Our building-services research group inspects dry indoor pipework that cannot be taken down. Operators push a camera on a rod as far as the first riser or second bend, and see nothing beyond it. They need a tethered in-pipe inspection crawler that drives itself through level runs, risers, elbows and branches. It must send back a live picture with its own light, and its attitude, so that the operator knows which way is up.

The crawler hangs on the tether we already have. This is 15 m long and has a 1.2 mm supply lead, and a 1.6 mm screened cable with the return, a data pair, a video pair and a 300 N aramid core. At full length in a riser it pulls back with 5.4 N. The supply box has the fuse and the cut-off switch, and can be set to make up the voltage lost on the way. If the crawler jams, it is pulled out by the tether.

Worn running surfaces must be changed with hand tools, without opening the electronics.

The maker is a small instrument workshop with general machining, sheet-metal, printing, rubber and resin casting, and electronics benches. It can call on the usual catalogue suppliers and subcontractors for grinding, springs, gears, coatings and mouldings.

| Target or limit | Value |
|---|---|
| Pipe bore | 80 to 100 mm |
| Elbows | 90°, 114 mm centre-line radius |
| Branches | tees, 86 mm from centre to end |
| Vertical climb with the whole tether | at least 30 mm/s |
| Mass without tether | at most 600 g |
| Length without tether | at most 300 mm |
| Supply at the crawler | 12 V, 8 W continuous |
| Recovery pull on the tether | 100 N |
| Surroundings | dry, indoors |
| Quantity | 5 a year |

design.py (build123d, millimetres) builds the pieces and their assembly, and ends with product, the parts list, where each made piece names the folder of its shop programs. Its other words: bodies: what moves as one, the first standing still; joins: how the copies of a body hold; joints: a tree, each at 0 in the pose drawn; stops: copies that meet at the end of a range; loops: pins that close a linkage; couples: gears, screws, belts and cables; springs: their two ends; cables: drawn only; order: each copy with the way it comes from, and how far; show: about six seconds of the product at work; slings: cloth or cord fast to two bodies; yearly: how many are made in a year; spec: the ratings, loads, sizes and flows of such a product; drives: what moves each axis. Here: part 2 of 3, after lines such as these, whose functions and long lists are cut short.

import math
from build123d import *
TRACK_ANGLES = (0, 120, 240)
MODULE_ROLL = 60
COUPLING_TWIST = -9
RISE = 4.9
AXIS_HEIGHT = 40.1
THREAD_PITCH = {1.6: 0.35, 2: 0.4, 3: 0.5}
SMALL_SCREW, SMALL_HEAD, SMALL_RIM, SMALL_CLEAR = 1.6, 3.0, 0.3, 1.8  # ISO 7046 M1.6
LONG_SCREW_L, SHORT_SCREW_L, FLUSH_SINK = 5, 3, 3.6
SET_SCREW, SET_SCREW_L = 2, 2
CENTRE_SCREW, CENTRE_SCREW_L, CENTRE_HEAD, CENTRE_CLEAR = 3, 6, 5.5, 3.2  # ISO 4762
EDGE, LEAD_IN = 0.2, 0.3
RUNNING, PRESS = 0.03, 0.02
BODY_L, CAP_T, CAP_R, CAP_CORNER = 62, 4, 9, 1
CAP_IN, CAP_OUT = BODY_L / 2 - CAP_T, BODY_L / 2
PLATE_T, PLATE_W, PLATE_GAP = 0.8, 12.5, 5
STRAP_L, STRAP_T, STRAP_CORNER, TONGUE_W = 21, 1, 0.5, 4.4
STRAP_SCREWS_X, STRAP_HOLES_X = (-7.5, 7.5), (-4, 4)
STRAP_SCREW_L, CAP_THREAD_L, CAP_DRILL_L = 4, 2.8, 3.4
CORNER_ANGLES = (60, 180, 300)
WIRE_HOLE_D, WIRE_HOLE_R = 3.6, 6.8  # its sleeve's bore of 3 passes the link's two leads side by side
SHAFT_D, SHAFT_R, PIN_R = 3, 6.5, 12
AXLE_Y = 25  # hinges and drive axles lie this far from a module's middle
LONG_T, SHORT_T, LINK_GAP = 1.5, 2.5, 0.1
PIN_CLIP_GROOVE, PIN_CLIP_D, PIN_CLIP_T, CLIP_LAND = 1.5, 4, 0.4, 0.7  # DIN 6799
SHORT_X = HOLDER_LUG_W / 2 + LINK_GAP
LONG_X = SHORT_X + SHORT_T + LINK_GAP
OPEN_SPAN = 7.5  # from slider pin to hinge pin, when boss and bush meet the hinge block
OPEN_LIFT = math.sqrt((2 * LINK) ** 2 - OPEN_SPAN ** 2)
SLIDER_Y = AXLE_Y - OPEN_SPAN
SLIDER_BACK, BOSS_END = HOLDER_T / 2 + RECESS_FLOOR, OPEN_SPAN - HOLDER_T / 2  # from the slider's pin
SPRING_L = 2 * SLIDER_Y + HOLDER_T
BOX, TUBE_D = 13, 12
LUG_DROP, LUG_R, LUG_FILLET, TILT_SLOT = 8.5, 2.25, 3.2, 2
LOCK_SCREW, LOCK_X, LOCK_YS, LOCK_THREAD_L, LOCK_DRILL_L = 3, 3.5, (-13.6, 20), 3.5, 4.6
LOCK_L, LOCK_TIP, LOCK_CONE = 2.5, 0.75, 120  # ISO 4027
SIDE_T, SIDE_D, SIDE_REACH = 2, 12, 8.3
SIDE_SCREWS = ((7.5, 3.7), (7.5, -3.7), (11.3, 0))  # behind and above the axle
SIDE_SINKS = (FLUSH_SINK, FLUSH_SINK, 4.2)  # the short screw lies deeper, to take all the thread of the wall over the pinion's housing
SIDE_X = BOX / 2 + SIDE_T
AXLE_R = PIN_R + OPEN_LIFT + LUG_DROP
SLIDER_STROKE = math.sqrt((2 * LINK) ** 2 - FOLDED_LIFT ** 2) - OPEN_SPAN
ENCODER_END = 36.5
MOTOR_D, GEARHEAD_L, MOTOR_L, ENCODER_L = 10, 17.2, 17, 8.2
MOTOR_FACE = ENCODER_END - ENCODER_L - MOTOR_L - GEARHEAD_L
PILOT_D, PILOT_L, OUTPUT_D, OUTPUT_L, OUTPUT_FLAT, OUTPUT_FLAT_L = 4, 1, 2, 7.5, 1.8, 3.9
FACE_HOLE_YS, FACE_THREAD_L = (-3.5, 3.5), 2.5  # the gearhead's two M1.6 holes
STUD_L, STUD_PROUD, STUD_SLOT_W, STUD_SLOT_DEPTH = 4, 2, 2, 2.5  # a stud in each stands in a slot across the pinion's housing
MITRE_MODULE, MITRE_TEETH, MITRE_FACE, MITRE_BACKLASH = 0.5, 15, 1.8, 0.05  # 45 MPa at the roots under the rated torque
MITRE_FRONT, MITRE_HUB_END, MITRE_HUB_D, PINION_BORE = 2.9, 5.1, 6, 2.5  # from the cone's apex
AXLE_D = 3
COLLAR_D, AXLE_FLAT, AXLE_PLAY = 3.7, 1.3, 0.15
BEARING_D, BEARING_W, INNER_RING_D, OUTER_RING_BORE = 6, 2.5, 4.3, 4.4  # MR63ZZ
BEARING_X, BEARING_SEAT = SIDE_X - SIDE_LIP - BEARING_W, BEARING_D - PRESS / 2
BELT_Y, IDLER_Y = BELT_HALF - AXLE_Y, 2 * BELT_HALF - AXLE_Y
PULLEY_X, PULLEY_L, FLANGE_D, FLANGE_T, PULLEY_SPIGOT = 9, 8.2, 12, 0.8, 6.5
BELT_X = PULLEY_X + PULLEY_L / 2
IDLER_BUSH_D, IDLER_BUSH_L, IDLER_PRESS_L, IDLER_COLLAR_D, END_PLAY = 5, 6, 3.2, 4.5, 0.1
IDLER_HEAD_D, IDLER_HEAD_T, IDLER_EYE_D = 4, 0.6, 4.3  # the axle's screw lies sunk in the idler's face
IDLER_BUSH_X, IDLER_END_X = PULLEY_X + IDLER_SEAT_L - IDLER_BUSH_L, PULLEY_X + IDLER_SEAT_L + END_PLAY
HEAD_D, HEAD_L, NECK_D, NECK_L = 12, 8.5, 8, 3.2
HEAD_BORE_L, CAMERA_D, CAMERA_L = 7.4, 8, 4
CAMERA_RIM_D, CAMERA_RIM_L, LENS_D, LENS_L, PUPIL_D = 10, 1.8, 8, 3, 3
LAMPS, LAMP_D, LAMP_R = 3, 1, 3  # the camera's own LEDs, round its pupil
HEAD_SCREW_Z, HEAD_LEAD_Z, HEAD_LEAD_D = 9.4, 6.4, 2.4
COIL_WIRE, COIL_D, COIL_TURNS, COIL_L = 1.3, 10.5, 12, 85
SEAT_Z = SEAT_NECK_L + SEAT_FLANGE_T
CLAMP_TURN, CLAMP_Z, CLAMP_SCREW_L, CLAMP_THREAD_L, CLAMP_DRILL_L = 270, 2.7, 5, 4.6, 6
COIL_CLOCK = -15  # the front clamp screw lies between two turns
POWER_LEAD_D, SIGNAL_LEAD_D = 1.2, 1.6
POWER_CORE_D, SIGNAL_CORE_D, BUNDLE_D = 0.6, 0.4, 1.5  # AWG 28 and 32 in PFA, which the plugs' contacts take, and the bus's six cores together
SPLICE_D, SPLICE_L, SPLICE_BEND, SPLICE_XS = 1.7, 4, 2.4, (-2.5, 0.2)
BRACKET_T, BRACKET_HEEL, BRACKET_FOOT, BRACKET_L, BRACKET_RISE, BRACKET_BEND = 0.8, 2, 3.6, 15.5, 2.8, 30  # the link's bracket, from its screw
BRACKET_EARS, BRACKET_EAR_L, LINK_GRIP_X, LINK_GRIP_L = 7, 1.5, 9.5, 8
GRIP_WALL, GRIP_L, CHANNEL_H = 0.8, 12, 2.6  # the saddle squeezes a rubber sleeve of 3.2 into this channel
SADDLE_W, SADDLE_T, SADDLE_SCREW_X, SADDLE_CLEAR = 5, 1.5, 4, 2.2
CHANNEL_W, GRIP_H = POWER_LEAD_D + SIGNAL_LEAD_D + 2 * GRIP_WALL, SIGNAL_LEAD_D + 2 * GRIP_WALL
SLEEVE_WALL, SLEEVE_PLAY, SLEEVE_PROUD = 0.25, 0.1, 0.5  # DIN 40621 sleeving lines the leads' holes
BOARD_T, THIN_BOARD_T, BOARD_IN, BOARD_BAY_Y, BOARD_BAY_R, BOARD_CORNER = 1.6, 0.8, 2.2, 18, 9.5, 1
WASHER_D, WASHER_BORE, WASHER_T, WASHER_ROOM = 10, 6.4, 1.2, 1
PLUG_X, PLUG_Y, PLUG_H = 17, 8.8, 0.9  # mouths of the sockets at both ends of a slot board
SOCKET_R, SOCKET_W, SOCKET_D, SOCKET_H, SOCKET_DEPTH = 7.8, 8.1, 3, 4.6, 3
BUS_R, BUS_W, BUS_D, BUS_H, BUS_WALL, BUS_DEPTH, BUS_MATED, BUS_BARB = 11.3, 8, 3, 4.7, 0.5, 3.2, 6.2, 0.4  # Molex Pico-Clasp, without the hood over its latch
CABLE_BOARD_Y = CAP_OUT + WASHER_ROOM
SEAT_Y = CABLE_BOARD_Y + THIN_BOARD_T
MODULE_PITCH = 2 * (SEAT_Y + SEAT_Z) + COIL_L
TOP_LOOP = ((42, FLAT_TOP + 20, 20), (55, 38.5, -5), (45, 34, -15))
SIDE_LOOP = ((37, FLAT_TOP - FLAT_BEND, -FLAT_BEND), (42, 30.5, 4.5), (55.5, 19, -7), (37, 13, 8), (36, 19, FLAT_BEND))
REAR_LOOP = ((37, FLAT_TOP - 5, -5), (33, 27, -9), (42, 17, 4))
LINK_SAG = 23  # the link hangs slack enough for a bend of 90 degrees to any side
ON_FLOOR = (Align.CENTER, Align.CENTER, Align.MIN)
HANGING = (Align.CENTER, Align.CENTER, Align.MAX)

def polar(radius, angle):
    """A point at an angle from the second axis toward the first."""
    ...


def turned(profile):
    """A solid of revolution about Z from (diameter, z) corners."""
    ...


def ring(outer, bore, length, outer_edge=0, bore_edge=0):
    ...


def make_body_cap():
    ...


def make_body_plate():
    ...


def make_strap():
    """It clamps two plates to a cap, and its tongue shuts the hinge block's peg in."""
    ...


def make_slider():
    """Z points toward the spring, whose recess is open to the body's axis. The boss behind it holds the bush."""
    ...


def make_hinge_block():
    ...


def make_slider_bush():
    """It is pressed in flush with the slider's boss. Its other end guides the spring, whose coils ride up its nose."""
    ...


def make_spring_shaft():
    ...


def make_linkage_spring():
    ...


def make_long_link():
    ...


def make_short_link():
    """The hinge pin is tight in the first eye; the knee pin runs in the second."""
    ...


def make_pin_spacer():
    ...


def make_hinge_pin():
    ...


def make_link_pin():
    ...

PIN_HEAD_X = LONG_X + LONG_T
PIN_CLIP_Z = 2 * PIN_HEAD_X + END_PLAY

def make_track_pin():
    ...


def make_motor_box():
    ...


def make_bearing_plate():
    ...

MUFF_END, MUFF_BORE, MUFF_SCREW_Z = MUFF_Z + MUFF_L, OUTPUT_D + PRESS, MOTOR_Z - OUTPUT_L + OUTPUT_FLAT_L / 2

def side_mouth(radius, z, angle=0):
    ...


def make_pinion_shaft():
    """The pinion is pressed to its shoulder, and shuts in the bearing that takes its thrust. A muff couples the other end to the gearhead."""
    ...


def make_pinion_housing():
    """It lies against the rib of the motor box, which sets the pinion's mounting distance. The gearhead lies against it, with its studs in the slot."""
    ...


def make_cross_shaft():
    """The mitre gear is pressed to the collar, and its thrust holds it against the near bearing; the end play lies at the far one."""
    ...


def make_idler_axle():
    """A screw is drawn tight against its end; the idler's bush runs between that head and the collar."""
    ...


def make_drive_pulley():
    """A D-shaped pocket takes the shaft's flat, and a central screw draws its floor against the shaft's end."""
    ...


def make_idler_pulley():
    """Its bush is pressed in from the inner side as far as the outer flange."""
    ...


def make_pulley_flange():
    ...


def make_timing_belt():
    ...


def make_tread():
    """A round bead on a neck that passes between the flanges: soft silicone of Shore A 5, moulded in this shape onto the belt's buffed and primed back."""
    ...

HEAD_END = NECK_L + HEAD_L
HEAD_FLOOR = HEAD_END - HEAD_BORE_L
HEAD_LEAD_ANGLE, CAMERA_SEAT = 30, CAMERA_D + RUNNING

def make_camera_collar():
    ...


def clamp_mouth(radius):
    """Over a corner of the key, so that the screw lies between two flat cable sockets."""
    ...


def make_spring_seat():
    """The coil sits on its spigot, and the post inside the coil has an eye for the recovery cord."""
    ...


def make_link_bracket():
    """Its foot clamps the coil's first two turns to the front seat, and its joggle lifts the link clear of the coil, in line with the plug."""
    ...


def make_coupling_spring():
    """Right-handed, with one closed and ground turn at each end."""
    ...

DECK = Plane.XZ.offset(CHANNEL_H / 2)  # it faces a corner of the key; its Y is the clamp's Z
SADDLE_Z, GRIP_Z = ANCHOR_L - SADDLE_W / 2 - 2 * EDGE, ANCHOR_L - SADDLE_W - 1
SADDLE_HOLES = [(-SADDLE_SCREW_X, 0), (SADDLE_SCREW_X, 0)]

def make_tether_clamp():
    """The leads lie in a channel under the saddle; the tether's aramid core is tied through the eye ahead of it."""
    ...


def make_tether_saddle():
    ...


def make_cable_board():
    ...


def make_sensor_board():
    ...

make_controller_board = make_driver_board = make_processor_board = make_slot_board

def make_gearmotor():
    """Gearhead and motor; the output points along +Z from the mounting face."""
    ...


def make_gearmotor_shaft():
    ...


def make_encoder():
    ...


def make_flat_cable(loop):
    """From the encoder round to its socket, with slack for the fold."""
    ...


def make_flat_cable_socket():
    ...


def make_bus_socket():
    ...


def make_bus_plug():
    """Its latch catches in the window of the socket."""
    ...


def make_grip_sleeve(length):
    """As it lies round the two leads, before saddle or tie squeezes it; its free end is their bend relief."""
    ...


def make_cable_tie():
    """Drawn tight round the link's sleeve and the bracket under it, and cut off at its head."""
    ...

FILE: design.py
def mitre_section(z, phase):
    """The teeth where they cross a plane z from the apex; the flanks are those of the back cone's spur gear."""
    cone, pressure = MITRE_MODULE * MITRE_TEETH / math.sqrt(2), math.radians(20)
    involute = lambda a: math.tan(a) - a
    flank = []
    for height in (-1.25, -0.5, 0.25, 1):
        r = cone + height * MITRE_MODULE
        half = (math.pi * MITRE_MODULE / 2 - MITRE_BACKLASH) / (2 * cone) + involute(pressure) - involute(math.acos(min(cone * math.cos(pressure) / r, 1)))
        flank.append((z * math.tan(math.pi / 4 + math.atan(height * MITRE_MODULE / cone)), math.degrees(half) * math.sqrt(2)))
    tooth = [(r, half) for r, half in flank] + [(r, -half) for r, half in reversed(flank)]
    with BuildSketch(Plane.XY.offset(z)) as section:
        Polygon(*[polar(r, 90 - 360 * (k + phase) / MITRE_TEETH + half) for k in range(MITRE_TEETH) for r, half in tooth], align=None)
    return section.sketch


def make_mitre_gear(bore, phase):
    """The apex is the origin, and the hub points along +Z."""
    heel, toe = MITRE_MODULE * MITRE_TEETH / 2, MITRE_MODULE * MITRE_TEETH / 2 - MITRE_FACE / math.sqrt(2)
    tip, back = MITRE_MODULE / math.sqrt(2), 2 * heel - MITRE_HUB_D / 2
    with BuildPart() as gear:
        loft([mitre_section(toe - tip, phase), mitre_section(back, phase)], ruled=True)
        add(turned([(0, MITRE_FRONT), (2 * (2 * toe - MITRE_FRONT), MITRE_FRONT), (2 * (toe + tip), toe - tip), (2 * (heel + 2 * tip), toe - tip), (2 * (heel + 2 * tip), heel - 2 * tip),
                    (MITRE_HUB_D, back), (0, back)]), mode=Mode.INTERSECT)
        add(turned([(0, back), (MITRE_HUB_D, back), (MITRE_HUB_D, MITRE_HUB_END), (0, MITRE_HUB_END)]))
        with Locations((0, 0, back)):
            Cylinder(COLLAR_D / 2, BEARING_X - back, align=ON_FLOOR)
        Hole(bore / 2)
    return gear.part


def make_camera():
    front = CAMERA_RIM_L + LENS_L
    with BuildPart() as camera:
        add(turned([(0, -CAMERA_L), (CAMERA_D, -CAMERA_L), (CAMERA_D, 0), (CAMERA_RIM_D, 0), (CAMERA_RIM_D, CAMERA_RIM_L), (LENS_D - 1, CAMERA_RIM_L), (LENS_D - 1, CAMERA_RIM_L + 1),
                    (LENS_D, CAMERA_RIM_L + 1), (LENS_D, front - EDGE), (LENS_D - 2 * EDGE, front), (PUPIL_D + 1.5, front), (PUPIL_D, front - 0.7), (0, front - 0.4)]))
        with Locations((0, 0, front)), PolarLocations(LAMP_R, LAMPS, start_angle=90):
            Hole(LAMP_D / 2, EDGE)
    return camera.part


def cross_recess(width, depth):
    with BuildPart() as recess:
        Cone(width / 5, width / 2, depth, align=HANGING)
        with BuildSketch():
            Rectangle(width, width / 4)
            Rectangle(width / 4, width)
        extrude(amount=-depth, mode=Mode.INTERSECT)
    return recess.part


def make_countersunk_screw(length):
    head = SMALL_RIM + (SMALL_HEAD - SMALL_SCREW) / 2
    with BuildPart() as screw:
        add(turned([(0, 0), (SMALL_HEAD, 0), (SMALL_HEAD, -SMALL_RIM), (SMALL_SCREW, -head), (SMALL_SCREW, EDGE - length), (SMALL_SCREW - 2 * EDGE, -length), (0, -length)]))
        add(cross_recess(SMALL_SCREW, SMALL_SCREW / 2), mode=Mode.SUBTRACT)
    return screw.part


def make_pan_screw(d, length):
    with BuildPart() as screw:
        add(turned([(0, 0.8 * d), (2 * d, 0.8 * d), (2 * d, 0), (d, 0), (d, 0.12 * d - length), (0.76 * d, -length), (0, -length)]))
        fillet(screw.edges().sort_by(Axis.Z)[-1], 0.4 * d)
        add(Pos(0, 0, 0.8 * d) * cross_recess(d, d / 2), mode=Mode.SUBTRACT)
    return screw.part


def make_idler_screw():
    with BuildPart() as screw:
        add(turned([(0, IDLER_HEAD_T), (IDLER_HEAD_D, IDLER_HEAD_T), (IDLER_HEAD_D, 0), (SMALL_SCREW, 0), (SMALL_SCREW, EDGE - SHORT_SCREW_L),
                    (SMALL_SCREW - 2 * EDGE, -SHORT_SCREW_L), (0, -SHORT_SCREW_L)]))
        add(Pos(0, 0, IDLER_HEAD_T) * cross_recess(SMALL_SCREW, SMALL_SCREW / 2), mode=Mode.SUBTRACT)
    return screw.part


def make_centre_screw():
    d = CENTRE_SCREW
    with BuildPart() as screw:
        add(turned([(0, d), (CENTRE_HEAD - 2 * LEAD_IN, d), (CENTRE_HEAD, d - LEAD_IN), (CENTRE_HEAD, 0), (d, 0), (d, LEAD_IN - CENTRE_SCREW_L), (d - 2 * LEAD_IN, -CENTRE_SCREW_L), (0, -CENTRE_SCREW_L)]))
        with BuildSketch(Plane.XY.offset(d)):
            RegularPolygon(2.5 / 2, 6, major_radius=False)
        extrude(amount=-d / 2, mode=Mode.SUBTRACT)
    return screw.part


def make_set_screw(d, length=SET_SCREW_L, tip=None, cone=90):
    """With a flat point, or a cone point that ends in this tip."""
    tip = tip or 0.76 * d
    with BuildPart() as screw:
        add(turned([(0, 0), (d, 0), (d, (d - tip) / 2 / math.tan(math.radians(cone / 2)) - length), (tip, -length), (0, -length)]))
        with BuildSketch():
            RegularPolygon({1.6: 0.7, 2: 0.9, 3: 1.5}[d] / 2, 6, major_radius=False)
        extrude(amount=-0.8, mode=Mode.SUBTRACT)
    return screw.part


def make_sleeve(hole, length):
    return ring(hole - SLEEVE_PLAY, hole - SLEEVE_PLAY - 2 * SLEEVE_WALL, length)


def make_e_clip(groove, d, thickness):
    with BuildPart() as clip:
        with BuildSketch():
            Circle(d / 2)
            Circle(groove / 2, mode=Mode.SUBTRACT)
            Polygon((0, 0.4 * groove), (d / 2, groove / 2), (d / 2, -groove / 2), (0, -0.4 * groove), align=None, mode=Mode.SUBTRACT)
        extrude(amount=thickness)
    return clip.part


# ---------------------------------------------------------------- frames

def facing(origin, z_dir, x_dir):
    return Plane(origin, x_dir=x_dir, z_dir=z_dir).location


def across(x, y=0, z=0):
    """A piece's Z across the track, its X outward."""
    return facing((x, y, z), (1, 0, 0), (0, 0, 1))


def rearward(y, z=0):
    """A piece's Z along the pipe, its Y outward."""
    return facing((0, y, z), (0, 1, 0), (-1, 0, 0))


def forward(y, z=0):
    return facing((0, y, z), (0, -1, 0), (1, 0, 0))


HALF_TURN = Rot(0, 0, 180)
FRONT = Pos(0, 0, AXIS_HEIGHT) * Rot(RISE, 0, 0)
REAR = FRONT * Pos(0, MODULE_PITCH, 0) * Rot(0, MODULE_ROLL + TRACK_ANGLES[1] + COUPLING_TWIST, 0)
MODULES = [FRONT, REAR]
UNITS = [module * Rot(0, angle, 0) for module in MODULES for angle in TRACK_ANGLES]
ENDS = [unit * turn for unit in UNITS for turn in (HALF_TURN, Rot())]  # +Y is outward: a unit's front end, then its rear end
TRACKS = [unit * Pos(0, 0, AXLE_R) for unit in UNITS]
DRIVE_SIDES = [track * Pos(0, -AXLE_Y, 0) * turn for track in TRACKS for turn in (Rot(), HALF_TURN)]  # +X is outward
IDLER_SIDES = [track * Pos(0, IDLER_Y, 0) * turn for track in TRACKS for turn in (Rot(), HALF_TURN)]
PLATE_PLACES = [track * facing((way * BOX / 2, -AXLE_Y, 0), (way, 0, 0), (0, 1, 0)) for track in TRACKS for way in (1, -1)]
PINION_PLACES = [track * facing((0, -AXLE_Y, 0), (0, 1, 0), (1, 0, 0)) for track in TRACKS]
CROSS_PLACES = [track * facing((0, -AXLE_Y, 0), (1, 0, 0), (0, 1, 0)) for track in TRACKS]
DRIVE_PLACES, IDLER_PLACES = [[track * facing((way * PULLEY_X, y, 0), (way, 0, 0), (0, 1, 0)) for track in TRACKS for way in (1, -1)] for y in (-AXLE_Y, IDLER_Y)]
BEARING_PLACES = [side * across(BEARING_X) for side in DRIVE_SIDES] + [place * Pos(0, 0, BEARING_X) for place in PINION_PLACES]
BELT_PLACES = [track * facing((way * BELT_X, BELT_Y, 0), (1, 0, 0), (0, 1, 0)) for track in TRACKS for way in (1, -1)]
CORNERS = [module * Rot(0, angle, 0) for module in MODULES for angle in CORNER_ANGLES]
IN_SLOT = facing((-BOARD_T / 2, 0, 0), (1, 0, 0), (0, 1, 0))
PROCESSOR, CONTROLLER, DRIVER = range(3)  # the corners that the boards stand in
LINED_HOLES = [(m, corner, end) for m in (0, 1) for corner, end in ((PROCESSOR, -1), (PROCESSOR, 1), (CONTROLLER, 1), (DRIVER, 1))]  # module, corner, end
SLEEVE_PLACES = [CORNERS[3 * m + corner] * facing((0, end * (CAP_IN - SLEEVE_PROUD), WIRE_HOLE_R), (0, end, 0), (1, 0, 0)) for m, corner, end in LINED_HOLES]
HEAD = FRONT * forward(-CAP_OUT)
CAMERA_LEAD = HEAD * side_mouth(CAMERA_D / 2, HEAD_LEAD_Z, -HEAD_LEAD_ANGLE).location
COIL = FRONT * rearward(SEAT_Y + SEAT_Z)
SEATS = [FRONT * rearward(SEAT_Y) * Rot(0, 0, -TRACK_ANGLES[1]), REAR * forward(-SEAT_Y)]  # the front one's screw faces the bus socket
COIL_R = (COIL_D + COIL_WIRE) / 2
CLAMP_HEADS = [seat * clamp_mouth(COIL_R + under).location for seat, under in zip(SEATS, (BRACKET_T, 0))]
BRACKET = CORNERS[PROCESSOR] * facing((0, SEAT_Y + SEAT_Z + CLAMP_Z, COIL_R), (0, 0, 1), (0, 1, 0))
LINK_GRIP = BRACKET * facing((LINK_GRIP_X, 0, BRACKET_RISE + BRACKET_T + GRIP_H / 2), (1, 0, 0), (0, 1, 0))
CAP_PLACES = [module * turn * rearward(CAP_IN) for module in MODULES for turn in (HALF_TURN, Rot())]
BUS_PLACES = [corner * rearward(SEAT_Y, BUS_R) for corner in CORNERS[PROCESSOR::3]]
ANCHOR = CORNERS[3 + PROCESSOR] * rearward(SEAT_Y) * HALF_TURN
SADDLE = ANCHOR * DECK.location * Pos(0, SADDLE_Z)
TETHER_GRIP = ANCHOR * Pos(0, 0, GRIP_Z) * HALF_TURN
BREAKOUT = BUS_PLACES[1] * facing((0, -SPLICE_BEND - SPLICE_L / 2, BUS_MATED + SPLICE_BEND), (0, -1, 0), (1, 0, 0))  # between the tether's plug and its clamp
SPLICE_PLACES = [BREAKOUT * Pos(x, 0, -SPLICE_L / 2) for x in SPLICE_XS]
KNEE = (AXLE_Y - OPEN_SPAN / 2, PIN_R + OPEN_LIFT / 2)
TRACK_PIN_PLACES = [end * across(-PIN_HEAD_X, AXLE_Y, PIN_R + OPEN_LIFT) for end in ENDS]
LOCK_Z = MOTOR_D / 2 / math.sin(math.radians(LOCK_CONE / 2)) - (LOCK_X - LOCK_TIP / 2) / math.tan(math.radians(LOCK_CONE / 2)) + LOCK_L  # the cone's flank wedges the motor
SIDE_HEADS = [Pos(x, y, SIDE_T + SMALL_RIM - (sink - SMALL_HEAD) / 2) for (x, y), sink in zip(SIDE_SCREWS, SIDE_SINKS)]

if __name__ == "__main__":
    cap, plate, strap, strap_screw = make_body_cap(), make_body_plate(), make_strap(), make_pan_screw(SMALL_SCREW, STRAP_SCREW_L)
    hinge_block, slider, bush, shaft, spring = make_hinge_block(), make_slider(), make_slider_bush(), make_spring_shaft(), make_linkage_spring()
    long_link, short_link, spacer = make_long_link(), make_short_link(), make_pin_spacer()
    long_pin, short_pin, track_pin, pin_clip = make_link_pin(), make_hinge_pin(), make_track_pin(), make_e_clip(PIN_CLIP_GROOVE, PIN_CLIP_D, PIN_CLIP_T)
    box, bearing_plate, cross_shaft, idler_axle = make_motor_box(), make_bearing_plate(), make_cross_shaft(), make_idler_axle()
    drive_pulley, idler_pulley, flange, belt, tread = make_drive_pulley(), make_idler_pulley(), make_pulley_flange(), make_timing_belt(), make_tread()
    gearmotor, output, encoder, stud = make_gearmotor(), make_gearmotor_shaft(), make_encoder(), make_set_screw(SMALL_SCREW, STUD_L)
    pinion, mitre, pinion_shaft, housing = make_mitre_gear(PINION_BORE, 0), make_mitre_gear(AXLE_D, 0.5), make_pinion_shaft(), make_pinion_housing()
    inner_ring, outer_ring = ring(INNER_RING_D, AXLE_D, BEARING_W), ring(BEARING_D, OUTER_RING_BORE, BEARING_W)
    idler_bush, idler_screw, washer = ring(IDLER_BUSH_D + PRESS, AXLE_D, IDLER_BUSH_L, outer_edge=EDGE), make_idler_screw(), ring(WASHER_D, WASHER_BORE, WASHER_T)
    long_screw, short_screw, clamp_screw = make_countersunk_screw(LONG_SCREW_L), make_countersunk_screw(SHORT_SCREW_L), make_pan_screw(SET_SCREW, CLAMP_SCREW_L)
    muff_screw, lock_screw, centre_screw = make_set_screw(SMALL_SCREW), make_set_screw(LOCK_SCREW, LOCK_L, LOCK_TIP, LOCK_CONE), make_centre_screw()
    seat, socket, side_cable, rear_cable = make_spring_seat(), make_flat_cable_socket(), make_flat_cable(SIDE_LOOP), make_flat_cable(REAR_LOOP)
    cap_sleeve, bus_socket, bus_plug = make_sleeve(WIRE_HOLE_D, CAP_T + 2 * SLEEVE_PROUD), make_bus_socket(), make_bus_plug()
    splice = ring(SPLICE_D, POWER_LEAD_D, SPLICE_L)
    controller_board, driver_board, cable_board = make_controller_board(), make_driver_board(), make_cable_board()
    assembly = Compound(children=[
        *[place * cap for place in CAP_PLACES],  # Body cap
        *[place * Rot(180, 0, 0) * centre_screw for place in CAP_PLACES],  # Centre screw
        *[place * cap_sleeve for place in SLEEVE_PLACES],  # Cap sleeve
        *[unit * turn * Pos(0, 0, CAP_R) * plate for unit in UNITS for turn in (Rot(), HALF_TURN)],  # Body plate
        *[end * Pos(0, CAP_IN + CAP_T / 2, CAP_R + PLATE_T) * strap for end in ENDS],  # Strap
        *[end * Pos(x, CAP_IN + CAP_T / 2, CAP_R + PLATE_T + STRAP_T) * strap_screw for end in ENDS for x in STRAP_SCREWS_X],  # Strap screw
        *[end * rearward(AXLE_Y, SHAFT_R) * hinge_block for end in ENDS],  # Hinge block
        *[unit * rearward(0, SHAFT_R) * shaft for unit in UNITS],  # Spring shaft
        *[end * forward(SLIDER_Y, SHAFT_R) * slider for end in ENDS],  # Slider
        *[end * forward(SLIDER_Y + BOSS_END, SHAFT_R) * bush for end in ENDS],  # Slider bush
        *[unit * rearward(-SPRING_L / 2, SHAFT_R) * spring for unit in UNITS],  # Linkage spring
        *[end * facing((x, AXLE_Y, PIN_R), (1, 0, 0), (0, -OPEN_SPAN, OPEN_LIFT)) * short_link for end in ENDS for x in (SHORT_X, -SHORT_X - SHORT_T)],  # Short link
        *[end * facing((x, SLIDER_Y, PIN_R), (1, 0, 0), (0, OPEN_SPAN, OPEN_LIFT)) * long_link for end in ENDS for x in (LONG_X, -LONG_X - LONG_T)],  # Long link
        *[end * across(x, SLIDER_Y, PIN_R) * spacer for end in ENDS for x in (SHORT_X, -LONG_X)],  # Pin spacer
        *[end * across(0, AXLE_Y, PIN_R) * short_pin for end in ENDS],  # Hinge pin
        *[end * across(0, y, z) * long_pin for end in ENDS for y, z in ((SLIDER_Y, PIN_R), KNEE)],  # Link pin
        *[place * track_pin for place in TRACK_PIN_PLACES],  # Track pin
        *[place * Pos(0, 0, PIN_CLIP_Z) * Rot(0, 0, 90) * pin_clip for place in TRACK_PIN_PLACES],  # Track pin clip
        *[track * box for track in TRACKS],  # Motor box
        *[track * forward(MOTOR_FACE) * gearmotor for track in TRACKS],  # Gearmotor
        *[track * forward(MOTOR_FACE) * output for track in TRACKS],  # Gearmotor shaft
        *[track * rearward(ENCODER_END - ENCODER_L) * encoder for track in TRACKS],  # Encoder
        *[track * forward(MOTOR_FACE) * Pos(0, y, STUD_PROUD) * stud for track in TRACKS for y in FACE_HOLE_YS],  # Gearhead stud
        *[track * Pos(x, y, LOCK_Z) * lock_screw for track in TRACKS for y in LOCK_YS for x in (-LOCK_X, LOCK_X)],  # Motor set screw
        *[place * housing for place in PINION_PLACES],  # Pinion housing
        *[place * pinion_shaft for place in PINION_PLACES],  # Pinion shaft
        *[place * pinion for place in PINION_PLACES],  # Mitre pinion

        *[place * side_mouth(OUTPUT_FLAT - OUTPUT_D / 2 + SET_SCREW_L, MUFF_SCREW_Z).location * muff_screw for place in PINION_PLACES],  # Muff set screw
        *[place * cross_shaft for place in CROSS_PLACES],  # Cross shaft
        *[place * mitre for place in CROSS_PLACES],  # Mitre gear
        *[place * bearing_plate for place in PLATE_PLACES],  # Bearing plate
        *[place * head * long_screw for place in PLATE_PLACES for head in SIDE_HEADS[:2]],  # Plate screw
        *[place * SIDE_HEADS[2] * short_screw for place in PLATE_PLACES],  # Short plate screw
        *[place * outer_ring for place in BEARING_PLACES],  # Bearing outer ring
        *[place * inner_ring for place in BEARING_PLACES],  # Bearing inner ring
        *[place * drive_pulley for place in DRIVE_PLACES],  # Drive pulley
        *[place * Pos(0, 0, PULLEY_L) * long_screw for place in DRIVE_PLACES],  # Pulley screw
        *[side * across(SIDE_X) * idler_axle for side in IDLER_SIDES],  # Idler axle
        *[place * idler_pulley for place in IDLER_PLACES],  # Idler pulley
        *[side * across(IDLER_BUSH_X) * idler_bush for side in IDLER_SIDES],  # Idler bush
        *[side * across(IDLER_END_X) * idler_screw for side in IDLER_SIDES],  # Idler screw
        *[place * flange for place in DRIVE_PLACES + IDLER_PLACES],  # Pulley flange
        *[place * belt for place in BELT_PLACES],  # Timing belt
        *[place * tread for place in BELT_PLACES],  # Tread
        CORNERS[0] * IN_SLOT * make_processor_board(),  # Processor board-1
        *[corner * IN_SLOT * controller_board for corner in CORNERS[1::3]],  # Controller board
        *[corner * IN_SLOT * driver_board for corner in CORNERS[2::3]],  # Driver board
        *[module * rearward(CAP_OUT) * washer for module in MODULES],  # Board washer
        *[module * rearward(CABLE_BOARD_Y) * cable_board for module in MODULES],  # Cable board
        *[unit * rearward(SEAT_Y, SOCKET_R) * socket for unit in UNITS],  # Flat cable socket
        *[place * bus_socket for place in BUS_PLACES],  # Bus socket
        *[place * bus_plug for place in BUS_PLACES],  # Bus plug
        UNITS[0] * make_flat_cable(TOP_LOOP),  # Top flat cable-1
        *[unit * side_cable for unit in UNITS[1:3]],  # Flat cable
        *[unit * rear_cable for unit in UNITS[3:]],  # Rear flat cable
        HEAD * make_camera_collar(),  # Camera collar-1
        CAMERA_LEAD * make_sleeve(HEAD_LEAD_D, (HEAD_D - CAMERA_D) / 2),  # Camera sleeve-1
        HEAD * Pos(0, 0, HEAD_FLOOR) * make_sensor_board(),  # Sensor board-1
        HEAD * Pos(0, 0, HEAD_END) * make_camera(),  # Camera-1
        HEAD * side_mouth(CAMERA_D / 2 + SET_SCREW_L, HEAD_SCREW_Z).location * make_set_screw(SET_SCREW),  # Camera set screw-1
        *[place * seat for place in SEATS],  # Spring seat
        COIL * Rot(0, 0, COIL_CLOCK) * make_coupling_spring(),  # Coupling spring-1
        *[place * clamp_screw for place in CLAMP_HEADS],  # Spring clamp screw
        BRACKET * make_link_bracket(),  # Link bracket-1
        LINK_GRIP * make_grip_sleeve(LINK_GRIP_L),  # Link sleeve-1
        LINK_GRIP * Pos(0, 0, BRACKET_L - BRACKET_EAR_L - LINK_GRIP_X) * make_cable_tie(),  # Link tie-1
        *[place * splice for place in SPLICE_PLACES],  # Splice sleeve
        ANCHOR * make_tether_clamp(),  # Tether clamp-1
        TETHER_GRIP * make_grip_sleeve(GRIP_L),  # Tether sleeve-1
        SADDLE * make_tether_saddle(),  # Tether saddle-1
        *[SADDLE * Pos(x, y, SADDLE_T) * clamp_screw for x, y in SADDLE_HOLES],  # Saddle screw
    ])


# ---------------------------------------------------------------- product

def point(frame, x=0, y=0, z=0):
    return list((frame * Pos(x, y, z)).position)


def toward(frame, x=0, y=0, z=0):
    return list(((frame * Pos(x, y, z)).position - frame.position).normalized())


def some(piece, each, k):
    """The copies of a piece that belong to the k-th of its places, where each place has so many."""
    return [f"{piece}-{each * k + n + 1}" for n in range(each)]


def one(piece, k):
    return f"{piece}-{k + 1}"


def put(copies, frame=None, way=None, travel=15):
    step = {"put": [copies] if isinstance(copies, str) else copies}
    return step | {"from": toward(frame, *way), "travel": travel} if way else step


def made(folder, material, finish, **more):
    return {"folder": folder, "material": material, "finish": finish, **more}


def male(d, start, end):
    return {"male": True, "d": d, "pitch": THREAD_PITCH[d], "from": list(start), "to": list(end)}


def countersunk(length):
    return {"bought": f"ISO 7046 M1.6x{length} countersunk screw, cross recess, A2, thread lock", "material": "stainless steel 304", "finish": "stainless steel",
            "threads": [male(SMALL_SCREW, (0, 0, (SMALL_SCREW - SMALL_HEAD) / 2 - SMALL_RIM), (0, 0, -length))]}


def mitre_gear(bore):
    return {"bought": f"mitre bevel gear, module {MITRE_MODULE}, {MITRE_TEETH} teeth, brass, bore {bore} mm, greased", "material": "brass C360", "finish": "brass"}


def sleeving(hole):
    return {"bought": f"insulating sleeve DIN 40621, {hole - SLEEVE_PLAY - 2 * SLEEVE_WALL:.1f} x {SLEEVE_WALL}, cut to length", "material": "PVC", "finish": "clear"}


ALUMINIUM, STAINLESS = "aluminium 6061-T6", "stainless steel 304"
GEARMOTOR = "DC gear motor 10 mm, 12 V 0.75 W coreless, 64:1, with two-channel encoder"
BEARING = "ball bearing MR63ZZ, 3x6x2.5, two shields, greased for life"
FLAT_CABLE = {"bought": "flat flexible cable, 6 ways, 1 mm pitch, polyimide", "material": "PET", "finish": "#9a5a1c plastic", "grams": 0.3, "flexible": True}

pieces = {
    "Body cap": made("body_cap", ALUMINIUM, "aluminium"),
    "Body plate": made("body_plate", ALUMINIUM, "aluminium"),
    "Strap": made("strap", ALUMINIUM, "aluminium"),
    "Hinge block": made("hinge_block", ALUMINIUM, "aluminium"),
    "Spring shaft": made("spring_shaft", "stainless steel 303", "stainless steel"),
    "Slider": made("slider", ALUMINIUM, "aluminium"),
    "Slider bush": made("slider_bush", "phosphor bronze", "bronze"),
    "Linkage spring": made("linkage_spring", "spring steel", "zinc steel"),
    "Short link": made("short_link", STAINLESS, "stainless steel"),
    "Long link": made("long_link", STAINLESS, "stainless steel"),
    "Hinge pin": made("hinge_pin", "stainless steel 420", "stainless steel"),
    "Link pin": made("link_pin", "stainless steel 420", "stainless steel"),
    "Track pin": made("track_pin", "stainless steel 303", "stainless steel"),
    "Pin spacer": made("pin_spacer", "stainless steel 303", "stainless steel"),
    "Motor box": made("motor_box", ALUMINIUM, "aluminium"),
    "Pinion housing": made("pinion_housing", ALUMINIUM, "aluminium"),
    "Pinion shaft": made("pinion_shaft", "stainless steel 303", "stainless steel"),
    "Cross shaft": made("cross_shaft", "stainless steel 303", "stainless steel"),
    "Bearing plate": made("bearing_plate", ALUMINIUM, "aluminium"),
    "Drive pulley": made("drive_pulley", ALUMINIUM, "aluminium"),
    "Idler pulley": made("idler_pulley", ALUMINIUM, "aluminium"),
    "Pulley flange": made("pulley_flange", ALUMINIUM, "aluminium"),
    "Idler axle": made("idler_axle", "stainless steel 303", "stainless steel"),
    "Tread": made("tread", "silicone", "#b3b69b plastic"),
    "Camera collar": made("camera_collar", ALUMINIUM, "aluminium"),
    "Spring seat": made("spring_seat", "brass C360", "brass"),
    "Coupling spring": made("coupling_spring", STAINLESS, "stainless steel", flexible=True),
    "Link bracket": made("link_bracket", STAINLESS, "stainless steel"),
    "Tether clamp": made("tether_clamp", ALUMINIUM, "aluminium"),
    "Tether saddle": made("tether_saddle", ALUMINIUM, "aluminium"),
    "Controller board": made("controller_board", "FR4", "green plastic"),
    "Driver board": made("driver_board", "FR4", "green plastic"),
    "Processor board": made("processor_board", "FR4", "green plastic"),
    "Cable board": made("cable_board", "FR4", "white plastic"),
    "Sensor board": made("sensor_board", "FR4", "green plastic"),
    "Gearmotor": {"bought": GEARMOTOR, "material": "steel", "finish": "steel", "grams": 14.4,
                  "threads": [male(SMALL_SCREW, (0, y, 0), (0, y, -FACE_THREAD_L)) | {"male": False} for y in FACE_HOLE_YS]},
    "Gearmotor shaft": {"bought": GEARMOTOR, "material": "steel", "finish": "steel", "grams": 0.3},
    "Encoder": {"bought": GEARMOTOR, "material": "PBT-GF30", "finish": "black plastic", "grams": 1},
    "Mitre pinion": mitre_gear(PINION_BORE),
    "Mitre gear": mitre_gear(AXLE_D),
    "Bearing outer ring": {"bought": BEARING, "material": "bearing steel 100Cr6", "finish": "steel", "grams": 0.2},
    "Bearing inner ring": {"bought": BEARING, "material": "bearing steel 100Cr6", "finish": "steel", "grams": 0.08},
    "Idler bush": {"bought": "sintered bronze bush 3x5x6, oil filled", "material": "sintered bronze", "finish": "bronze"},
    "Timing belt": {"bought": "timing belt GT2, 2 mm pitch, 66 teeth, 6 mm wide", "material": "rubber CR", "finish": "black rubber"},
    "Track pin clip": {"bought": "DIN6799 1.5", "finish": "blackened steel"},
    "Idler screw": {"bought": "wafer-head screw M1.6x3, head 4 x 0.6, cross recess, A2, thread lock", "material": STAINLESS, "finish": "stainless steel",
                    "threads": [male(SMALL_SCREW, (0, 0, 0), (0, 0, -SHORT_SCREW_L))]},
    "Pulley screw": countersunk(LONG_SCREW_L),
    "Plate screw": countersunk(LONG_SCREW_L),
    "Short plate screw": countersunk(SHORT_SCREW_L),
    "Motor set screw": {"bought": "ISO 4027 M3x2.5 socket set screw, cone point, thread lock", "material": "steel", "finish": "blackened steel",
                        "threads": [male(LOCK_SCREW, (0, 0, 0), (0, 0, -LOCK_L))]},
    # The screws below go in with thread lock too.
    "Gearhead stud": {"bought": "ISO4026 M1.6x4", "finish": "blackened steel"},
    "Muff set screw": {"bought": "ISO4026 M1.6x2", "finish": "blackened steel"},
    "Camera set screw": {"bought": "ISO4026 M2x2", "finish": "blackened steel"},
    "Strap screw": {"bought": "ISO7045 M1.6x4", "finish": "stainless steel"},
    "Centre screw": {"bought": "ISO4762 M3x6", "finish": "stainless steel"},
    "Spring clamp screw": {"bought": "ISO7045 M2x5", "finish": "stainless steel"},
    "Saddle screw": {"bought": "ISO7045 M2x5", "finish": "stainless steel"},
    "Cap sleeve": sleeving(WIRE_HOLE_D),
    "Camera sleeve": sleeving(HEAD_LEAD_D),
    "Tether sleeve": {"bought": "neoprene cable sleeve 2.4 x 0.8, cut to length", "material": "rubber CR", "finish": "black rubber"},
    "Link sleeve": {"bought": "silicone cable sleeve 2.4 x 0.8, cut to length", "material": "silicone", "finish": "clear"},
    "Link tie": {"bought": "cable tie 1.8 x 71", "material": "PA6", "finish": "white plastic"},
    "Splice sleeve": {"bought": "heat-shrink sleeve 2.4/1.2 with adhesive, cut to length, over a soldered splice", "material": "LDPE", "finish": "black plastic"},
    "Board washer": {"bought": "EPDM rubber washer 6.4 x 10 x 1.2", "material": "rubber EPDM", "finish": "black rubber"},
    "Bus socket": {"bought": "Molex Pico-Clasp socket 501331-0607, 6 ways, upright", "material": "PA6-GF30", "finish": "white plastic", "grams": 0.2},
    "Bus plug": {"bought": "Molex Pico-Clasp plug 501330-0600, 6 ways, 1 A, keyed, with latch, contacts for AWG 28 to 32", "material": "PA6", "finish": "white plastic", "grams": 0.1},
    "Flat cable socket": {"bought": "FFC socket TE 84982-6, 6 ways, 1 mm pitch, upright", "material": "PBT-GF30", "finish": "white plastic", "grams": 0.2},
    "Top flat cable": FLAT_CABLE,
    "Flat cable": FLAT_CABLE,
    "Rear flat cable": FLAT_CABLE,
    "Camera": {"bought": "CMOS camera module 8 mm with lens, 3.3 V 0.1 W, composite video, with three white LEDs, 9 V 20 mA", "material": "ABS", "finish": "black plastic", "grams": 1.2},
}

SIDES, HANDS = ("front", "rear"), ("right", "left")
BODY_OF = ("front module", "rear module")
TRACK_NAMES = [f"{side} track {n}" for side in SIDES for n in (1, 2, 3)]
FLAT_CABLES = ["Top flat cable-1", *some("Flat cable", 2, 0), *some("Rear flat cable", 3, 0)]
bodies = {"front module": [], "rear module": []}
joins, joints, stops, loops, couples, springs, slings, drives, order = [], [], [], [], [], [], [], [], []

for k, (name, unit, track) in enumerate(zip(TRACK_NAMES, UNITS, TRACKS)):
    module, lateral = BODY_OF[k // 3], toward(unit, x=-1)
    box_copy, shaft_copy, cross = one("Motor box", k), one("Spring shaft", k), one("Cross shaft", k)
    bodies[module] += [shaft_copy, one("Linkage spring", k), one("Flat cable socket", k), FLAT_CABLES[k], *some("Hinge block", 2, k), *some("Body plate", 2, k), *some("Strap", 2, k), *some("Strap screw", 4, k)]

    # Two straight-line linkages. The track hinges on the front one; the rear one's pin runs in a slot, so that the track can tilt.
    # Shafts, bushes and pins are put together with PTFE grease: dry, the sliders of an open track would wedge.
    guide = [put(shaft_copy), put(one("Linkage spring", k), unit, (0, 1, 0), BODY_L)]
    for e, side in zip((2 * k, 2 * k + 1), SIDES):
        end, linkage = ENDS[e], f"{name} {side}"
        block, sliding, lining, hinge_pin = one("Hinge block", e), one("Slider", e), one("Slider bush", e), one("Hinge pin", e)
        shorts, longs, pins, spacers = some("Short link", 2, e), some("Long link", 2, e), some("Link pin", 2, e), some("Pin spacer", 2, e)
        bodies |= {f"{linkage} slider": [sliding, lining], f"{linkage} short links": [*shorts, hinge_pin],
                   f"{linkage} long links": [*longs, *pins, *spacers, one("Track pin", e), one("Track pin clip", e)]}
        joins += [[lining, sliding, "press"], *[[hinge_pin, link, "press"] for link in shorts], *[[pin, link, "press"] for pin in pins for link in longs],
                  [one("Track pin clip", e), one("Track pin", e), "snap"]]
        joints += [
            {"name": f"{linkage} fold", "type": "slide", "on": module, "moves": f"{linkage} slider", "at": point(end, 0, SLIDER_Y, SHAFT_R), "axis": toward(end, y=-1),
             "range": [0, round(SLIDER_STROKE, 2)], "after": {f"{name} {SIDES[1 - e % 2]} fold": 0}},
            {"name": f"{linkage} slider pin", "type": "hinge", "on": f"{linkage} slider", "moves": f"{linkage} long links", "at": point(end, 0, SLIDER_Y, PIN_R), "axis": toward(end, x=-1)},
            {"name": f"{linkage} hinge", "type": "hinge", "on": module, "moves": f"{linkage} short links", "at": point(end, 0, AXLE_Y, PIN_R), "axis": toward(end, x=1)}]
        loops.append({"between": [f"{linkage} short links", f"{linkage} long links"], "at": point(end, 0, *KNEE), "axis": lateral})
        stops += [{"joint": f"{linkage} fold", "at": 0, "between": [lining, block]}, {"joint": f"{linkage} fold", "at": round(SLIDER_STROKE, 2), "between": [box_copy, block]}]
        order.append({"group": f"{linkage} slider", "steps": [put(sliding), put(lining, end, (0, -1, 0))]})
        # The second short link slides onto the knee pin before it meets the hinge pin, which lines it up with the first.
        guide += [put(f"@{linkage} slider", end, (0, 1, 0), 25), put(block, end, (0, 1, 0)), put(hinge_pin, end, (1, 0, 0)), put(shorts[0], end, (1, 0, 0)), put(pins, end, (1, 0, 0)),
                  put([shorts[1], spacers[1]], end, (-1, 0, 0)), put(spacers[0], end, (1, 0, 0)), put(longs[0], end, (1, 0, 0)), put(longs[1], end, (-1, 0, 0))]
    order.append({"group": f"{name} linkage", "steps": guide})
    joints.append({"name": f"{name} tilt", "type": "hinge", "on": f"{name} front long links", "moves": name, "at": point(track, 0, -AXLE_Y, -LUG_DROP), "axis": lateral})
    loops.append({"between": [name, f"{name} rear long links"], "type": "slot", "at": point(track, 0, AXLE_Y, -LUG_DROP), "axis": lateral, "along": toward(track, y=1)})
    springs.append({"copy": one("Linkage spring", k), "from": [f"{name} front slider", point(unit, 0, -SPRING_L / 2, SHAFT_R)], "to": [f"{name} rear slider", point(unit, 0, SPRING_L / 2, SHAFT_R)]})
    slings.append([FLAT_CABLES[k], module, name])
    joins.append([FLAT_CABLES[k], one("Flat cable socket", k), "press"])  # held by the socket's spring contacts

    # Motor, mitre gears, cross shaft and two belts.
    motor, rings = [one("Gearmotor", k), one("Encoder", k)], [one("Bearing outer ring", k + 12), one("Bearing inner ring", k + 12)]
    housing_copy, pinion_axle, pinion_copy, gear_copy = one("Pinion housing", k), one("Pinion shaft", k), one("Mitre pinion", k), one("Mitre gear", k)
    bodies[name] = [box_copy, *motor, housing_copy, rings[0], *some("Gearhead stud", 2, k), *some("Motor set screw", 4, k), *some("Plate screw", 4, k),
                    *[copy for piece in ("Bearing plate", "Short plate screw", "Bearing outer ring", "Idler axle", "Idler screw", "Timing belt", "Tread") for copy in some(piece, 2, k)]]
    bodies[f"{name} motor shaft"] = [one("Gearmotor shaft", k), pinion_axle, pinion_copy, rings[1], one("Muff set screw", k)]
    bodies[f"{name} axle"] = [cross, gear_copy, *[copy for piece in ("Bearing inner ring", "Drive pulley", "Pulley screw", "Pulley flange") for copy in some(piece, 2, k)]]
    joins += [[pinion_copy, pinion_axle, "press"], [gear_copy, cross, "press"], [rings[0], housing_copy, "press"], [rings[1], pinion_axle, "press"]]
    joints += [{"name": f"{name} drive", "type": "hinge", "on": name, "moves": f"{name} axle", "at": point(track, 0, -AXLE_Y), "axis": lateral},
               {"name": f"{name} motor", "type": "hinge", "on": name, "moves": f"{name} motor shaft", "at": point(track, 0, MOTOR_FACE), "axis": toward(track, y=1)}]
    couples.append({"follows": f"{name} motor", "drive": f"{name} drive", "ratio": 1, "between": [pinion_copy, gear_copy]})
    # 0.741 mNm rated and 1.01 at stall, through 64:1 at 73% and the mitre gears at 95%: 33 mNm (6.5 N at the belts' cord), 45 at rest, and 984 deg/s (87 mm/s) without load.
    # A tread also resists with up to 14 mNm as its moulded ends leave the pulleys, and gives that back as they reach the next. The two treads of a track are set a quarter
    # of a belt apart, so that they do this in turn: the axle's torque peaks at 27 mNm, or 35 with the shortest belts.
    # Grip: a track presses with 4.3, 8.0 and 12.8 N in bores of 80, 90 and 100. That climb asks a friction of 0.42, 0.22 and 0.14 (0.46, 0.27 and 0.18 with the linkage's losses),
    # and the robot's weight alone half of it. Silicone has about 1 on a dry wall; it is a machine for dry pipes.
    drives.append({"joint": f"{name} drive", "by": [motor[0], one("Gearmotor shaft", k)], "rated": 0.033, "peak": 0.045, "speed": 700, "brake": False})
    order += [{"group": f"{name} pinion", "steps": [put(housing_copy), put(rings, track, (0, -1, 0)), put(pinion_axle, track, (0, 1, 0), 20), put(pinion_copy, track, (0, -1, 0))]},
              {"group": f"{name} motor", "steps": [put([*motor, one("Gearmotor shaft", k)]), put(some("Gearhead stud", 2, k), track, (0, -1, 0)), put(f"@{name} pinion", track, (0, -1, 0)),
                                                   put(one("Muff set screw", k), track, (1, 0, 0))]},
              {"group": f"{name} cross shaft", "steps": [put(cross), put(gear_copy, track, (1, 0, 0), 20)]}]
    # The front set screws lock the pinion housing, which takes the motor's torque from the studs: tighten them to 10 Ncm. The rear ones only steady the motor's thin can: 2 Ncm at most.
    unit_steps = [put(box_copy), put(f"@{name} motor", track, (0, 1, 0), 60), put(some("Motor set screw", 4, k), track, (0, 0, 1)), put(f"@{name} cross shaft", track, (1, 0, 0), 30)]
    for s, hand in zip((2 * k, 2 * k + 1), HANDS):
        side, idler, outward = DRIVE_SIDES[s], f"{name} {hand} idler", (1, 0, 0)
        bodies[idler] = [one("Idler pulley", s), one("Idler bush", s), one("Pulley flange", s + 12)]
        joins += [[one("Bearing outer ring", s), one("Bearing plate", s), "press"], [one("Bearing inner ring", s), cross, "press"], [one("Idler axle", s), box_copy, "press"],
                  [one("Idler bush", s), one("Idler pulley", s), "press"], [one("Pulley flange", s), one("Drive pulley", s), "press"],
                  [one("Pulley flange", s + 12), one("Idler pulley", s), "press"], [one("Tread", s), one("Timing belt", s), "overmould"]]
        joints.append({"name": idler, "type": "hinge", "on": name, "moves": idler, "at": point(IDLER_SIDES[s], BELT_X), "axis": lateral})
        couples.append({"follows": idler, "drive": f"{name} drive", "between": [one("Idler pulley", s), one("Drive pulley", s)], "belt": one("Timing belt", s)})
        order += [{"group": f"{name} {hand} plate", "steps": [put(one("Bearing plate", s)), put([one("Bearing outer ring", s), one("Bearing inner ring", s)], side, (-1, 0, 0))]},
                  {"group": f"{name} {hand} pulley", "steps": [put(one("Drive pulley", s)), put(one("Pulley flange", s), side, (-1, 0, 0))]},
                  {"group": idler, "steps": [put(one("Idler pulley", s)), put(one("Idler bush", s), side, (-1, 0, 0)), put(one("Pulley flange", s + 12), side, (-1, 0, 0))]},
                  # The tread is pressed onto the belt in its mould
                  {"group": f"{name} {hand} belt", "steps": [put(one("Timing belt", s)), {"put": [one("Tread", s)], "in_place": "poured"}]},
                  # The endless belt is looped round both pulleys while they are still loose
                  {"group": f"{name} {hand} belt and pulleys", "steps": [put(f"@{name} {hand} pulley"), put(f"@{idler}", side, outward), {"put": [f"@{name} {hand} belt"], "in_place": "wound"}]}]
        unit_steps += [put(one("Idler axle", s), side, outward), put(f"@{name} {hand} plate", side, outward), put([*some("Plate screw", 2, s), one("Short plate screw", s)], side, outward)]
    order.append({"group": f"{name} unit", "steps": unit_steps})

SLOT_BOARDS = (["Processor board-1", "Controller board-1", "Driver board-1"], ["Controller board-2", "Driver board-2"])
TETHER_PARTS, SPLICES = ["Tether sleeve-1", "Tether saddle-1", *some("Saddle screw", 2, 0)], some("Splice sleeve", 2, 0)
bodies["rear module"] += [*some("Body cap", 2, 1), *some("Centre screw", 2, 1), *some("Cap sleeve", 4, 1), *SLOT_BOARDS[1], "Board washer-2", "Cable board-2", "Bus socket-2", "Bus plug-2",
                          "Spring seat-2", "Spring clamp screw-2", "Tether clamp-1", *TETHER_PARTS, *SPLICES]
joins += [["Camera sleeve-1", "Camera collar-1", "glue"], *[[one("Cap sleeve", n), one("Body cap", 2 * m + (end > 0)), "glue"] for n, (m, corner, end) in enumerate(LINED_HOLES)]]
# Silicone beds each board's rear tab, so that the board cannot rock toward the sliders; the front cap still comes off.
for m in (0, 1):
    joins += [*[[board, one("Body cap", 2 * m + 1), "glue"] for board in SLOT_BOARDS[m]], [one("Bus socket", m), one("Cable board", m), "solder"], [one("Bus plug", m), one("Bus socket", m), "snap"]]
# The coupling's end coils only grip their spigots lightly; the heads of the clamp screws take pull and twist
joins += [["Sensor board-1", "Camera collar-1", "glue"], ["Coupling spring-1", "Spring seat-1", "press"], ["Coupling spring-1", "Spring seat-2", "press"],
          *[[one("Flat cable socket", k), one("Cable board", k // 3), "solder"] for k in range(6)]]
joins.append(["Link tie-1", "Link bracket-1", "tie"])
joints.append({"name": "coupling", "type": "ball", "on": "front module", "moves": "rear module", "at": point(COIL, z=COIL_L / 2), "axis": toward(COIL, z=1),
               "range": {"tilt": [-90, 90], "lean": [-90, 90], "turn": [-15, 15]}, "flexes": "Coupling spring-1", "lifted": True})
order.append({"group": "sensor head", "steps": [put("Camera collar-1"), put("Camera sleeve-1", CAMERA_LEAD, (0, 0, 1)),
                                                put("Sensor board-1", HEAD, (0, 0, 1)), put("Camera-1", HEAD, (0, 0, 1)), put("Camera set screw-1", HEAD, (1, 0, 0))]})
# The recovery cord is tied to the front seat before the coil goes on, and to the rear seat last, through the gaps between the turns.
order.append({"group": "coupling", "steps": [put("Spring seat-1"), put("Coupling spring-1", COIL, (0, 0, 1), 20), put("Link bracket-1", BRACKET, (0, 0, 1)), put("Spring clamp screw-1", BRACKET, (0, 0, 1))]})

for m, module in enumerate(MODULES):
    # Each cap is fitted out on the bench, with its leads. These are plugged into the boards while the body is still open on all three sides.
    front, rear, sleeves = f"{BODY_OF[m]} front cap", f"{BODY_OF[m]} rear cap", some("Cap sleeve", 4, m)
    order += [{"group": f"{SIDES[m]} cable board", "steps": [put(one("Cable board", m)), put([*some("Flat cable socket", 3, m), one("Bus socket", m)], module, (0, 1, 0))]},
              {"group": front, "steps": [put(one("Body cap", 2 * m)), put(sleeves[0], module, (0, -1, 0)), put(("@sensor head", "Spring seat-2")[m], module, (0, -1, 0)),
                                         put(one("Centre screw", 2 * m), module, (0, 1, 0))]},
              {"group": rear, "steps": [put(one("Body cap", 2 * m + 1)), put(sleeves[1:], module, (0, 1, 0)), put(one("Board washer", m), module, (0, 1, 0)),
                                        put(f"@{SIDES[m]} cable board", module, (0, 1, 0)), put(("@coupling", "Tether clamp-1")[m], module, (0, 1, 0)),
                                        put(one("Centre screw", 2 * m + 1), module, (0, -1, 0))]}]
    steps = [put(f"@{rear}"), put(SLOT_BOARDS[m], module, (0, -1, 0)), put(f"@{front}", module, (0, -1, 0))]
    for k in range(3 * m, 3 * m + 3):
        plates = some("Body plate", 2, k)
        steps += [put(f"@{TRACK_NAMES[k]} linkage", UNITS[k], (0, 0, 1)), put(plates[0], UNITS[k], (1, 0, 0)), put(plates[1], UNITS[k], (-1, 0, 0)),
                  put(some("Strap", 2, k), UNITS[k], (0, 0, 1), 25), put(some("Strap screw", 4, k), UNITS[k], (0, 0, 1), 25)]
    for k in range(3 * m, 3 * m + 3):
        name = TRACK_NAMES[k]
        steps.append(put(f"@{name} unit", UNITS[k], (0, 0, 1)))
        for e in (2 * k, 2 * k + 1):
            steps += [put(one("Track pin", e), ENDS[e], (-1, 0, 0), 20), put(one("Track pin clip", e), ENDS[e], (0, 1, 0))]
        # A belt goes on and comes off sideways, with both its pulleys. The left one is set 16 teeth further round than the right one.
        for s, hand in zip((2 * k, 2 * k + 1), HANDS):
            steps += [put(f"@{name} {hand} belt and pulleys", DRIVE_SIDES[s], (1, 0, 0)), put([one("Pulley screw", s), one("Idler screw", s)], DRIVE_SIDES[s], (1, 0, 0))]
        steps.append(put(FLAT_CABLES[k], UNITS[k], (0, 1, 0), 30))
    order.append({"group": BODY_OF[m], "steps": steps})
order += [put("@front module"), put("@rear module", COIL, (0, 0, 1), 20), put("Spring clamp screw-2", SEATS[1], (0, -1, 0)),
          *[put(one("Bus plug", m), BUS_PLACES[m], (0, 0, 1), 5) for m in (0, 1)], put("Link sleeve-1", BRACKET, (0, 0, 1), 5), {"put": ["Link tie-1"], "in_place": "tied"},
          put(SPLICES, ANCHOR, (0, 0, 1), 3), put(TETHER_PARTS[0], SADDLE, (0, 0, 1), 5), put(TETHER_PARTS[1], SADDLE, (0, 0, 1), 5), put(TETHER_PARTS[2:], SADDLE, (0, 0, 1), 6)]

# Rails: 12 V, 0.72 A, through the tether from the operator's box, which holds the fuse and the cut-off switch that stops the robot.
#        The box gives 14.5 V, as 15 m of tether have 3.4 ohms; each controller board has a self-resetting fuse and a diode at its inlet.
#        5 V, 50 mA, from the regulator of each controller board, for its ATmega8, its RS-485 transceiver and three encoders.
#        3.3 V, 45 mA, from the regulator of the processor board, for its ATmega128, the camera and the sensor board.
#        The camera's three LEDs take 20 mA at most from the 12 V rail, through a resistor on the processor board.
# Tether and link: a red 12 V lead, and a dark one with the return as its screen, the RS-485 pair and the video pair; the tether's also has an aramid core of 300 N.
#        Only cores of 0.6 (AWG 28) and 0.4 (AWG 32) are crimped. The tether's red lead and screen have 0.15 mm2 each, and are spliced to such tails behind the clamp.
#        The short link needs no splice: its red lead is a core of 0.6 in a jacket, its screen has a sleeved AWG 28 drain wire, and both jackets end where they are gripped.
#        The video's own return meets ground only at the camera's socket, and the box has a differential input, so no motor current runs in it.
#        Tether -> rear cable board J6 -> bus lead -> rear controller J1; its J2 -> link -> front cable board J6 -> bus lead -> processor J1; its J2 -> front controller J1.
#        Both J6 lie outside, so the tether comes off and the modules part without opening a body. Programs load over the RS-485 bus.
# Motors (81 mA, 110 stalled): controller J3 -> drive lead -> driver J1; bridges U1 to U3 -> J2 -> motor lead -> cable board J4 -> sockets J1 to J3 -> flat cables.
# Encoders: flat cables -> cable board J5 -> encoder lead -> controller J4.
# Camera and its LEDs -> camera lead -> processor J3 (five ways). Accelerometer and gyro -> sensor lead -> processor J4 (four ways). There are no brakes and no fans.
# A lead is threaded through its cap's sleeve on the bench, before it gets its plug, and is glued in the sleeve, which keeps pull off the plug.

def stop_at(body, frame, at, heading):
    return [body, point(frame, *at), toward(frame, *heading)]


def plug(m, corner, end, side, leaving):
    """The mouth of a socket on a slot board: end is -1 or 1 along the body, side is 1 on top of the board and -1 under it."""
    return stop_at(BODY_OF[m], CORNERS[3 * m + corner], (side * (BOARD_T / 2 + PLUG_H), end * PLUG_X, PLUG_Y), (0, end * leaving, 0))


def bay(m, corner, end, side, inward, shift=0):
    """In the bay at a board's end, on the way to or from the module's axis."""
    return stop_at(BODY_OF[m], CORNERS[3 * m + corner], (side, end * (PLUG_X + 5 + shift), 3.6), (0, 0, -inward))


def wire_hole(m, corner, y, way, shift=0):
    return stop_at(BODY_OF[m], CORNERS[3 * m + corner], (shift, y, WIRE_HOLE_R), (0, way, 0))


def lead(d, finish, *through):
    return {"d": d, "finish": finish, "through": list(through)}


cables = []
for m in (0, 1):
    cables += [lead(1.2, "white plastic", plug(m, CONTROLLER, -1, 1, 1), bay(m, CONTROLLER, -1, 1, 1), bay(m, DRIVER, -1, -1, -1), plug(m, DRIVER, -1, -1, -1)),
               *[lead(1.2, finish, plug(m, corner, 1, 1, 1), wire_hole(m, corner, CAP_IN - 0.5, 1), wire_hole(m, corner, CABLE_BOARD_Y, 1))
                 for corner, finish in ((CONTROLLER, "yellow plastic"), (DRIVER, "orange plastic"))]]
cables += [
    lead(BUNDLE_D, "white plastic", plug(0, PROCESSOR, 1, 1, 1), bay(0, PROCESSOR, 1, 1, 1), bay(0, CONTROLLER, 1, -1, -1), plug(0, CONTROLLER, 1, -1, -1)),
    lead(BUNDLE_D, "white plastic", plug(0, PROCESSOR, 1, -1, 1), wire_hole(0, PROCESSOR, CAP_IN - 0.5, 1), wire_hole(0, PROCESSOR, CABLE_BOARD_Y, 1)),
    lead(BUNDLE_D, "white plastic", plug(1, CONTROLLER, 1, -1, 1), bay(1, CONTROLLER, 1, -1.5, 1, -1), wire_hole(1, PROCESSOR, CAP_IN - 0.5, 1), wire_hole(1, PROCESSOR, CABLE_BOARD_Y, 1))]
AT_LEAD_HOLE = HEAD * Rot(0, 0, -HEAD_LEAD_ANGLE)

for side, start in ((1, stop_at(BODY_OF[0], AT_LEAD_HOLE, (0, -0.4, HEAD_END - CAMERA_L - 0.4), (1, 0, -0.3))),
                    (-1, stop_at(BODY_OF[0], AT_LEAD_HOLE, (-1.2, 2.2, HEAD_FLOOR + THIN_BOARD_T + 0.4), (1, -0.3, 0.3)))):
    cables.append(lead(0.8, "red plastic", start, stop_at(BODY_OF[0], AT_LEAD_HOLE, (CAMERA_D / 2, -0.4 * side, HEAD_LEAD_Z), (1, 0, 0)),
                       stop_at(BODY_OF[0], AT_LEAD_HOLE, (HEAD_D / 2, -0.4 * side, HEAD_LEAD_Z), (1, 0, 0)), stop_at(BODY_OF[0], HEAD, (9 + 0.4 * side, -0.5, 5.6), (0, 1, -0.3)),
                       wire_hole(0, PROCESSOR, -CAP_OUT, 1, 0.5 * side), wire_hole(0, PROCESSOR, 0.5 - CAP_IN, 1, 0.5 * side), plug(0, PROCESSOR, -1, side, -1)))

# The link runs from its tie on the front module to its glued sleeve in the rear one. The tether runs from its splices through the clamp.
RED, DARK, BLACK, ARAMID = "#c8321e plastic", "#2b2d4a plastic", "black plastic", "#d9cf9a plastic"
RED_X, DARK_X = -SIGNAL_LEAD_D / 2, POWER_LEAD_D / 2  # side by side, the red one toward pin 1
JACKET_END = SLEEVE_PROUD - CAP_IN
AHEAD = (0, 0, 1)


def link_way(x):
    return [stop_at(BODY_OF[0], LINK_GRIP, (x, 0, 0), AHEAD), stop_at(BODY_OF[0], LINK_GRIP, (x, 0, LINK_GRIP_L), AHEAD),
            stop_at(BODY_OF[0], FRONT, (7 - x, 74, -6), (-0.3, 1, -0.9)), stop_at(BODY_OF[1], FRONT, (1 - x, 102, -LINK_SAG), (-0.2, 1, 0)),
            wire_hole(1, PROCESSOR, -CAP_OUT - 3, 1, -x), wire_hole(1, PROCESSOR, JACKET_END, 1, -x)]


def tether_way(x):
    return [stop_at(BODY_OF[1], TETHER_GRIP, (x, 0, 0), AHEAD), stop_at(BODY_OF[1], TETHER_GRIP, (x, 0, GRIP_L), AHEAD), stop_at(BODY_OF[1], FRONT, (22, 216 - x, -5), (1, -0.1, -0.1)),
            stop_at(BODY_OF[1], FRONT, (55, 218, -6 - x), (1, 0.4, 0)), stop_at(BODY_OF[1], FRONT, (85, 232 + x, -8), (1, 0.4, -0.1))]
